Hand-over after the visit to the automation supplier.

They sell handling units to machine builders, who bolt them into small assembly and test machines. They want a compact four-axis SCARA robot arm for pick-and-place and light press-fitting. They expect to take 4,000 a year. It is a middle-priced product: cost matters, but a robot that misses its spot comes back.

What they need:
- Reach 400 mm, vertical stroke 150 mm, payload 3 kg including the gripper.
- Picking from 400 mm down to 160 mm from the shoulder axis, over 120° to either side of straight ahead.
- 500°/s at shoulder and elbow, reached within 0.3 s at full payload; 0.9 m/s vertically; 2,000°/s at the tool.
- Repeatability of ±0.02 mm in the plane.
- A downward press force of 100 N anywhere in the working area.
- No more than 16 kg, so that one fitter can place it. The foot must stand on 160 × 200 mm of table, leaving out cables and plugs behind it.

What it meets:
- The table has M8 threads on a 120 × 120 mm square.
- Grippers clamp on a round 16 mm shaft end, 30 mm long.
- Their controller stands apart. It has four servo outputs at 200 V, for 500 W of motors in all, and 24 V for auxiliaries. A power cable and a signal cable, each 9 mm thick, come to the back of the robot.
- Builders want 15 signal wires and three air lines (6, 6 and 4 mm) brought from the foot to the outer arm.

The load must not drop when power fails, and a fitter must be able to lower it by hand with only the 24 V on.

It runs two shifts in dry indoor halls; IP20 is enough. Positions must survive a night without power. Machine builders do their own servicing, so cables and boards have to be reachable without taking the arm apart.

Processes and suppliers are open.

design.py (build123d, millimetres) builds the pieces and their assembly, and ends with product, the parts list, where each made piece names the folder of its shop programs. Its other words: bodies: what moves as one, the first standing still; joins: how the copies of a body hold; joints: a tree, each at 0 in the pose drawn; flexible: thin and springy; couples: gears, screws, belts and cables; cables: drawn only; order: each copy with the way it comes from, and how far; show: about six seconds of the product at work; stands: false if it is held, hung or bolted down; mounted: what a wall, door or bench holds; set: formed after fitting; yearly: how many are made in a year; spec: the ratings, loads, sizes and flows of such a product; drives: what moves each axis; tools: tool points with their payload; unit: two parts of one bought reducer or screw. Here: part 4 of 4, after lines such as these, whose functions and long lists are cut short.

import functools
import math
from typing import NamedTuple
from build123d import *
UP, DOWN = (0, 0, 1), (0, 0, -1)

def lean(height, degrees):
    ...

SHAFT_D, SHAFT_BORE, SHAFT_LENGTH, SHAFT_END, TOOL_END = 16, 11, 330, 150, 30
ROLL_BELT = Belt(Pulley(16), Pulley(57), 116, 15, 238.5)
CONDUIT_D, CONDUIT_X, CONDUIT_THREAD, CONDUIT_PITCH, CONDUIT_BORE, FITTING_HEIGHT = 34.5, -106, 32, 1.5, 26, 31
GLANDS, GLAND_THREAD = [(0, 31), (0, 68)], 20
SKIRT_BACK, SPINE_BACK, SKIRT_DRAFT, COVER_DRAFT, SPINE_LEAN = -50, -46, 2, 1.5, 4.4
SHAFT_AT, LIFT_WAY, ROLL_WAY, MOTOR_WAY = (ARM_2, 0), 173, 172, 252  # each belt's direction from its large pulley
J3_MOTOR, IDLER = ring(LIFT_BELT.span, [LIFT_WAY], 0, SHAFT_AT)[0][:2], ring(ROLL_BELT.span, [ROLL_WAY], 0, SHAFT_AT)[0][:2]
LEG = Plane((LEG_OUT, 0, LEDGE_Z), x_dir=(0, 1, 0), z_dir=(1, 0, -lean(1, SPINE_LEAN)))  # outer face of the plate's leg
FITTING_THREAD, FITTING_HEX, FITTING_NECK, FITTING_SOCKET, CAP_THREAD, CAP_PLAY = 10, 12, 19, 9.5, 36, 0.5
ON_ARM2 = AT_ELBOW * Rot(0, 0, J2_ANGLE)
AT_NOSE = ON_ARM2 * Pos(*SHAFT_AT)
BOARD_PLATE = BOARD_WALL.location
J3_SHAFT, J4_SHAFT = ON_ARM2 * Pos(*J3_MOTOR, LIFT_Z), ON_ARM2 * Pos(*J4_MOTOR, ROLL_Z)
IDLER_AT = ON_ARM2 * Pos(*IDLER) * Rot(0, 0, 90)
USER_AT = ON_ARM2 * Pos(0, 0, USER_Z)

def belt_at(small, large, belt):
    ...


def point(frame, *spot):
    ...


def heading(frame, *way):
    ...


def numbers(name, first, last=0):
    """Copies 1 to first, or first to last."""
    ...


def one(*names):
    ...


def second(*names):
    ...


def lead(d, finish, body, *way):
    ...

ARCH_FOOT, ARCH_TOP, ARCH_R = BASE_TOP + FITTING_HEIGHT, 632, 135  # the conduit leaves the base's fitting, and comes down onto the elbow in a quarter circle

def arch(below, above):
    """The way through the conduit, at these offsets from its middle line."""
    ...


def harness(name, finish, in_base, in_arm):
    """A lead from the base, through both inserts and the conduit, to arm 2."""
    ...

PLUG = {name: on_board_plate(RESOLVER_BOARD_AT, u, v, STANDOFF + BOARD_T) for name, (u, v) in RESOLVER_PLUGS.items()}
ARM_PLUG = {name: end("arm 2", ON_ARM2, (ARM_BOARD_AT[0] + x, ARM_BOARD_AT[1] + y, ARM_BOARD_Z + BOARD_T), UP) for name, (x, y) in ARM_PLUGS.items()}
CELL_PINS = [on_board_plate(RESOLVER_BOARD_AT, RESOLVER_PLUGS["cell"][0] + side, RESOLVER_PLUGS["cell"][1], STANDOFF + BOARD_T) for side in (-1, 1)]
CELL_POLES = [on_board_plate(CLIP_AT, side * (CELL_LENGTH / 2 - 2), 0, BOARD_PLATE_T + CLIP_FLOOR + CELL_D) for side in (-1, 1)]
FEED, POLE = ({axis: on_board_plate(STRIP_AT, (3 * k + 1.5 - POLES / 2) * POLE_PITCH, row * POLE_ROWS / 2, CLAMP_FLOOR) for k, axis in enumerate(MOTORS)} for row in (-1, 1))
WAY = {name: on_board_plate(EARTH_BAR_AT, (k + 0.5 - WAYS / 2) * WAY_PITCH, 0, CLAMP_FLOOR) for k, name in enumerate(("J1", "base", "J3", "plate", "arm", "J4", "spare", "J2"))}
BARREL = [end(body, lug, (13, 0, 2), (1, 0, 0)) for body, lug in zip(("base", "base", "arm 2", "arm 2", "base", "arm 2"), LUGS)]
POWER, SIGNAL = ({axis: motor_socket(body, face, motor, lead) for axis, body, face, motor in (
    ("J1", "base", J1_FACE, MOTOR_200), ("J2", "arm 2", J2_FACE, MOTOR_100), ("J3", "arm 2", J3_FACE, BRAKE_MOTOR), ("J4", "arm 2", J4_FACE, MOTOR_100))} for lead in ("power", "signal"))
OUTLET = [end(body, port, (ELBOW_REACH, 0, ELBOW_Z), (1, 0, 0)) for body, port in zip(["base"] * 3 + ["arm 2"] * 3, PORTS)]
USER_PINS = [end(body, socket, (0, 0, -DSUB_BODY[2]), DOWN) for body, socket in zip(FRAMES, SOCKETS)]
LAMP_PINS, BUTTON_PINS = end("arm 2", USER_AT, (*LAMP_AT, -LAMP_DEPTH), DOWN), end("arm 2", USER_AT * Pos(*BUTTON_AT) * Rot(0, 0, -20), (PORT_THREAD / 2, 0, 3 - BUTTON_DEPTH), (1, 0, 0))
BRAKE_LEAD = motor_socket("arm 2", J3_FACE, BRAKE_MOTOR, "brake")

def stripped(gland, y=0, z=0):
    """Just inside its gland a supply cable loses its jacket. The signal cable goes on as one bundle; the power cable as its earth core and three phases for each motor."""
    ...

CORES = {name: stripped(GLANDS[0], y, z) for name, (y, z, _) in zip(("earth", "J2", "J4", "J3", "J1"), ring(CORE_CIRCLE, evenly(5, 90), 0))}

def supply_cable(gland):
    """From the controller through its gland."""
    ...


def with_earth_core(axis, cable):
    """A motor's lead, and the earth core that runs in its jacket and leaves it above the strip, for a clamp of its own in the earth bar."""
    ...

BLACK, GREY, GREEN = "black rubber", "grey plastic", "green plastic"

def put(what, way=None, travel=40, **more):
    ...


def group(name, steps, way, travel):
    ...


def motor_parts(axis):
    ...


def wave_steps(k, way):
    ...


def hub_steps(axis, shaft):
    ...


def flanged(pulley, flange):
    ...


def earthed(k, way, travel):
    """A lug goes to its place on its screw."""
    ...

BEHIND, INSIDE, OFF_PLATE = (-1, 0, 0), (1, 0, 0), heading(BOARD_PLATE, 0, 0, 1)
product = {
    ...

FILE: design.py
    # Supply, all from the controller, which holds the mains fuse, the four servo drives with their current limits, and the two-channel stop circuit:
    #   motor power, 200 V three-phase: J1 1.6 A (4.8 peak), J2, J3 and J4 1.1 A (3.3 peak) each; power cable, terminal strip (10 A), a lead of 3 x 0.5 mm2 and earth to each motor
    #   24 V, 0.35 A: signal cable, 0.75 A fuse on the resolver board, conduit, arm board; the controller's brake output (a relay contact), or the button, feeds the coil, and its lamp output the lamp
    #   5 V, 0.28 A, for the four serial encoders: made from 24 V on the resolver board, a lead to each, with its RS-485 pair to the controller; each encoder excites and converts its own resolver,
    #     and the 3.6 V cell, behind a diode and a resistor, keeps its turn counter alive while power is off
    #   a stop takes away motor power and the brake output; a 24 V suppressor on the arm board ends the coil's current quickly, so that the brake closes in about 20 ms
    #   earth, one conductor to a terminal: the power cable's core goes to a screw of its own in the base; a second screw feeds the earth bar, which bonds the board plate and has a clamp each for the
    #     four motors, the connector plate's stud and the lead through the conduit; that ends on one screw of the frame, and a strap goes from the other to the user plate's stud
    #   15 user wires and three air tubes run from the connector plate to the user plate
    # Each lead is drawn up to its socket or pad, without its plug
    "cables": [
        # corrugated conduit NW 29, drawn smooth over its crests
        {"d": CONDUIT_D, "finish": "black plastic", "through": [*[["base", [CONDUIT_X, 0, ARCH_FOOT - z], list(UP)] for z in (FITTING_SOCKET - 0.5, 0)], *arch((0, 0), (0, 0)), ["arm 2", point(USER_AT, 0, 0, FITTING_HEIGHT - FITTING_SOCKET + 0.5), list(DOWN)]]},
        supply_cable(GLANDS[0]), supply_cable(GLANDS[1]),
        *with_earth_core("J1", lead(4.5, BLACK, "base", POLE["J1"], 32, (-72, 5, 63), 18, POWER["J1"])),
        *with_earth_core("J2", harness("J2 power", BLACK, [POLE["J2"], 32, (-100, -3, 84), 50], [46, 21, POWER["J2"]])),
        *with_earth_core("J3", harness("J3 power", BLACK, [POLE["J3"], 41, 45], [63, 5, POWER["J3"]])),
        *with_earth_core("J4", harness("J4 power", BLACK, [POLE["J4"], 25, (-64, 2, 120), 55], [56, 12, POWER["J4"]])),
        lead(3.5, GREY, "base", PLUG["J1"], 38, 10, SIGNAL["J1"]),
        lead(1.3, "red plastic", "base", CELL_PINS[0], 13, (-90, -9, 72), 6, CELL_POLES[0]),
        lead(1.3, BLACK, "base", CELL_PINS[1], 14, 7, CELL_POLES[1]),
        harness("J2 signal", GREY, [PLUG["J2"], 17, 64], [47, (-5, -8, 350), 5, SIGNAL["J2"]]),
        harness("J3 signal", GREY, [PLUG["J3"], 20, (-121, -12, 104), 45], [75, 7, SIGNAL["J3"]]),
        harness("J4 signal", GREY, [PLUG["J4"], 16, 48], [59, 9, SIGNAL["J4"]]),
        harness("brake and lamp", GREY, [PLUG["arm"], 16, 70], [60, (58, 4, 328), 18, ARM_PLUG["supply"]]),
        lead(2, "orange plastic", "arm 2", ARM_PLUG["lamp"], 12, (49, 4, 357), 6, LAMP_PINS),
        lead(2, GREY, "arm 2", ARM_PLUG["button"], 11, 7, BUTTON_PINS),
        lead(2, "red plastic", "arm 2", ARM_PLUG["brake"], 12, (75, 0, 335), 13, BRAKE_LEAD),
        lead(2.5, GREEN, "base", WAY["base"], 20, (-59, 5, 82), 10, BARREL[1]),
        harness("earth", GREEN, [WAY["arm"], 23, 43], [61, (-18, 19, 310), 9, BARREL[2]]),
        lead(2.5, GREEN, "arm 2", BARREL[3], 10, 16, BARREL[5]),
        # all that comes from the connector plate hangs in a loop, so that the plate can be drawn off, with its glands tight, to reach cell, board and plugs
        lead(3, BLACK, "base", CORES["J1"], 5, (-54, 37, 57), (-40, 32, 40), 14, FEED["J1"]),
        lead(3, BLACK, "base", CORES["J2"], 17, (-49, 11, 28), (-57, 24, 7), 24, FEED["J2"]),
        lead(3, BLACK, "base", CORES["J3"], 4, (-44, 30, 9), (-34, 19, 18), 14, FEED["J3"]),
        lead(3, BLACK, "base", CORES["J4"], 4, (-64, -15, 7), (-61, 24, 24), 46, FEED["J4"]),
        lead(2.5, GREEN, "base", CORES["earth"], 9, (-75, 34, 15), (-56, 38, 20), 11, BARREL[0]),
        lead(5.5, GREY, "base", stripped(GLANDS[1]), 6, (-52, -19, 42), (-41, 15, 62), 39, PLUG["signal"]),
        lead(2.5, GREEN, "base", WAY["plate"], 20, (-70, 12, 87), (-121, 20, 85), 3, BARREL[4]),
        harness("user", GREY, [USER_PINS[0], 4, (-46, -5, 115), (-68, 26, 92), 54], [75, 11, USER_PINS[1]]),
        harness("air 1", "blue plastic", [OUTLET[0], 19, (-77, 43, 58), (-122, 8, 20), 72], [58, (29, 29, 334), 11, OUTLET[4]]),
        harness("air 2", "white plastic", [OUTLET[1], 12, (-66, 13, 48), (-31, 48, 133), 67], [66, (43, 31, 352), 18, OUTLET[3]]),
        harness("air 3", "blue plastic", [OUTLET[2], 7, (-115, 31, 28), (-75, 38, 43), 45], [68, 13, OUTLET[5]]),
    ],
    "order": [
        put("Base"), put("Dowel", UP, 15),
        *group("J1 drive", [
            put(one("J1 circular spline", "J1 cross roller ring", "J1 flexspline")), put("J1 spline seal", DOWN), put("J1 flange", DOWN), put(numbers("J1 spline screw", 16), DOWN),
            put("J1 motor seal", DOWN),  # grease keeps it in its groove
            *group("J1 motor unit", [put([*motor_parts("J1"), "J1 oil seal-1"]), *wave_steps(1, UP)], DOWN, 60), put(numbers("J1 motor screw", 4), DOWN, 100)], UP, 120),
        put(numbers("J1 flange screw", 6), UP, 60), put(numbers("Stop bolt", 2), UP), put("Conduit fitting", UP),
        *earthed(1, DOWN, 170), *earthed(2, DOWN, 170), put("Tie bracket", DOWN, 170), put(numbers("Tie screw", 2), DOWN, 170),
        *group("board unit", [
            put("Board plate"), put(numbers("Standoff", 4), OFF_PLATE, 15), put("Resolver board", OFF_PLATE), put(numbers("Board screw", 4), OFF_PLATE), put("Terminal strip", OFF_PLATE),
            put("Earth bar", OFF_PLATE), put(numbers("Strip screw", 4), OFF_PLATE), put("Cell clip", OFF_PLATE), put("Clip screw", OFF_PLATE), put("Backup cell", OFF_PLATE)], DOWN, 170),
        put(numbers("Side screw", 4), heading(BOARD_PLATE, 0, 0, -1)),
        *group("arm 1 unit", [put("Arm one"), put("J1 arm seal", DOWN, 50), put(["Stop bolt-3"], DOWN), put(["Stop buffer-1"], DOWN), put(["Stop bolt-4"], UP), put(["Stop buffer-2"], UP)], UP, 60),
        put(numbers("Shoulder screw", 12), UP), put("J2 arm seal", UP), put(one("J2 flexspline", "J2 cross roller ring", "J2 circular spline"), UP, 50),
        put([*numbers("Long elbow screw", 8), *numbers("Short elbow screw", 4)], DOWN, 60), put("J2 spline seal", UP),
        *group("frame unit", [put("Arm two frame"), put(numbers("Stop bolt", 5, 6), DOWN)], UP, 60), put(numbers("J2 spline screw", 10), UP, 80),
        *group("J2 motor unit", [
            put("J2 motor flange"), put("J2 flange seal", DOWN, 10), put("J2 motor seal", UP, 10), put([*motor_parts("J2"), "J2 oil seal-1"], UP),
            put(numbers("J2 motor screw", 2), UP, 90), *wave_steps(2, DOWN)], UP, 90),
        put(numbers("Spacer", 2), UP, 90), put(numbers("J2 flange screw", 2), UP, 100), *earthed(3, UP, 70), *earthed(4, UP, 70),
        put(one("Spline nut", "Spline nut bearing"), UP, 100), put(numbers("Spline nut screw", 6), UP, 80),
        *group("spline pulley unit", [put("Spline pulley"), put("Large pulley flange", DOWN, 10)], UP, 70), put(numbers("Pulley screw", 6), UP, 70),
        put("J4 spline belt", UP, 70),
        {"group": "intermediate unit", "steps": [
            put("Intermediate shaft"), *group("pinion unit", flanged("Intermediate pinion", "Pinion flange"), DOWN, 20), put(one("Bearing outer ring", "Bearing inner ring"), UP, 55), put("Bearing sleeve", UP, 45),
            *group("holder unit", [put("Bearing holder"), put("Retaining ring", DOWN, 15), put(second("Retaining ring"), UP, 15)], UP, 55), put(second("Bearing outer ring", "Bearing inner ring"), UP),
            put("Shim", UP, 20), put("Key", heading(IDLER_AT, 1, 0, 0), 10)]},
        put(["@intermediate unit"], path=[heading(belt_at(IDLER, SHAFT_AT, ROLL_BELT), 6, 0, 0), [0, 0, 70]]),  # the pinion goes down into the slack loop, and is drawn back into its end
        put(numbers("Slot screw", 3), UP, 100), *group("intermediate pulley unit", flanged("Intermediate pulley", "Intermediate pulley flange"), UP, 30),
        put("Intermediate set screw", heading(IDLER_AT, 1, 0, 0), 25), put(second("Intermediate set screw"), heading(IDLER_AT, 0, -1, 0), 25),
        put("J4 motor belt", in_place="wound"),  # this belt and that of J3 are endless, and are looped slack over their pulleys' flanges
        *group("screw nut unit", [
            put("Nut carrier"), put(one("Screw nut", "Screw nut bearing"), UP), put(numbers("Nut screw", 6), UP, 50), *group("screw pulley unit", flanged("Screw pulley", "Small pulley flange"), DOWN, 20),
            put(numbers("Pulley screw", 7, 12), DOWN), put("J3 belt", in_place="wound")], UP, 50),
        put(numbers("Carrier screw", 4), UP, 50),
        put("Spline shaft", DOWN, 290),  # at the bench's edge its top end is run up through the nuts, and pushes out the sleeves that keep their balls in
        put("Stop collar", DOWN), put("Collar screw", heading(AT_NOSE, 0, 1, 0), 25),
        *group("J3 motor unit", [put("J3 motor plate"), put([*motor_parts("J3"), *one("J3 brake", "J3 brake disc")], UP), put(numbers("Motor screw", 2), UP, 110), *hub_steps("J3", J3_SHAFT)], UP, 70),
        put(numbers("Slot screw", 4, 6), UP, 120),
        *group("J4 motor unit", [put("J4 motor plate"), put(motor_parts("J4"), UP), put(numbers("Motor screw", 3, 4), UP, 90), *hub_steps("J4", J4_SHAFT)], UP, 110),
        put(numbers("Slot screw", 7, 9), UP, 100), put("Arm board", UP, 90), put(numbers("Board screw", 5, 6), UP, 90),
        *group("user unit", [
            put("User plate"), put(second("Earth stud"), UP), put(numbers("Tie standoff", 2), UP), put(second("Conduit fitting"), UP), put("Conduit nut", DOWN, 30),
            put(second("Tie bracket"), DOWN), put(numbers("Tie screw", 3, 4), DOWN),
            put([*second("Air port six", "Black air port six"), "Black air port four-1"], DOWN), put(numbers("Port nut", 4, 6), UP),
            put(one("Lamp", "Lamp dome"), UP), put("Lamp nut", DOWN), put("Brake button", UP), put("Button nut", DOWN), put(["User socket-2"], UP), put(numbers("Jack post", 3, 4), UP),
            put(["Earth lug-6"], DOWN), put(second("Earth nut"), DOWN)], heading(ON_ARM2, lean(1, SPINE_LEAN) - 0.01, 0, 1), 150),
        put(numbers("Leg screw", 2), heading(ON_ARM2 * LEG.location, 0, 0, -1)),
        put(["Stop collar-2"], UP), put(["Collar screw-2"], heading(AT_NOSE, 0, 1, 0), 25),
        # the harness comes ready plugged: its plugs go through the fittings' bores one by one, the slit inserts close round the leads, and the caps, which ride on the conduit, squeeze them
        put(numbers("Fitting insert", 2), UP), put(numbers("Fitting cap", 2), UP), put(numbers("Cable tie", 2), in_place="tied"),
        *group("connector unit", [
            put("Connector plate"), put("Earth stud", BEHIND), put(numbers("Cable gland", 2), BEHIND), put(numbers("Gland nut", 2), INSIDE), put(one("Black air port six", "Air port six", "Air port four"), INSIDE),
            put(numbers("Port nut", 3), BEHIND), put("User socket", BEHIND), put(numbers("Jack post", 2), BEHIND), put(["Earth lug-5"], INSIDE), put("Earth nut", INSIDE)], BEHIND, 50),
        put(numbers("Panel screw", 6), BEHIND), put("Bottom plate", DOWN), put(numbers("Bottom screw", 4), DOWN),
        # the harness passes through the slot in the cover's back, with the conduit drawn out of its fitting; for service the cover slides up the conduit
        put("Cover", UP, 280), put(numbers("Cover screw", 4), UP, 160), put(numbers("Top screw", 2), UP),
    ],
    "show": [
        {"move": {"J1": 10, "J2": -80}, "seconds": 1.1}, {"move": {"J3": -130}, "seconds": 0.5}, {"move": {"J3": 0}, "seconds": 0.5},
        {"move": {"J1": 85, "J2": -200, "J4": 180}, "seconds": 1.4}, {"move": {"J3": -130}, "seconds": 0.5}, {"move": {"J3": 0}, "seconds": 0.5},
        {"move": {"J1": 0, "J2": 0, "J4": 0}, "seconds": 1.5},
    ],
    "stands": False,
    "mounted": ["Base-1"],
    "spec": {"grams": 14000, "volts": 200, "watts": 500, "ip": 20, "mates": [["Base-1", "holes 120"]],
             "loads": [{"on": "Spline shaft-1", "newtons": 100, "way": UP, "at": point(AT_NOSE, 0, 0, SHAFT_END)}]},
}
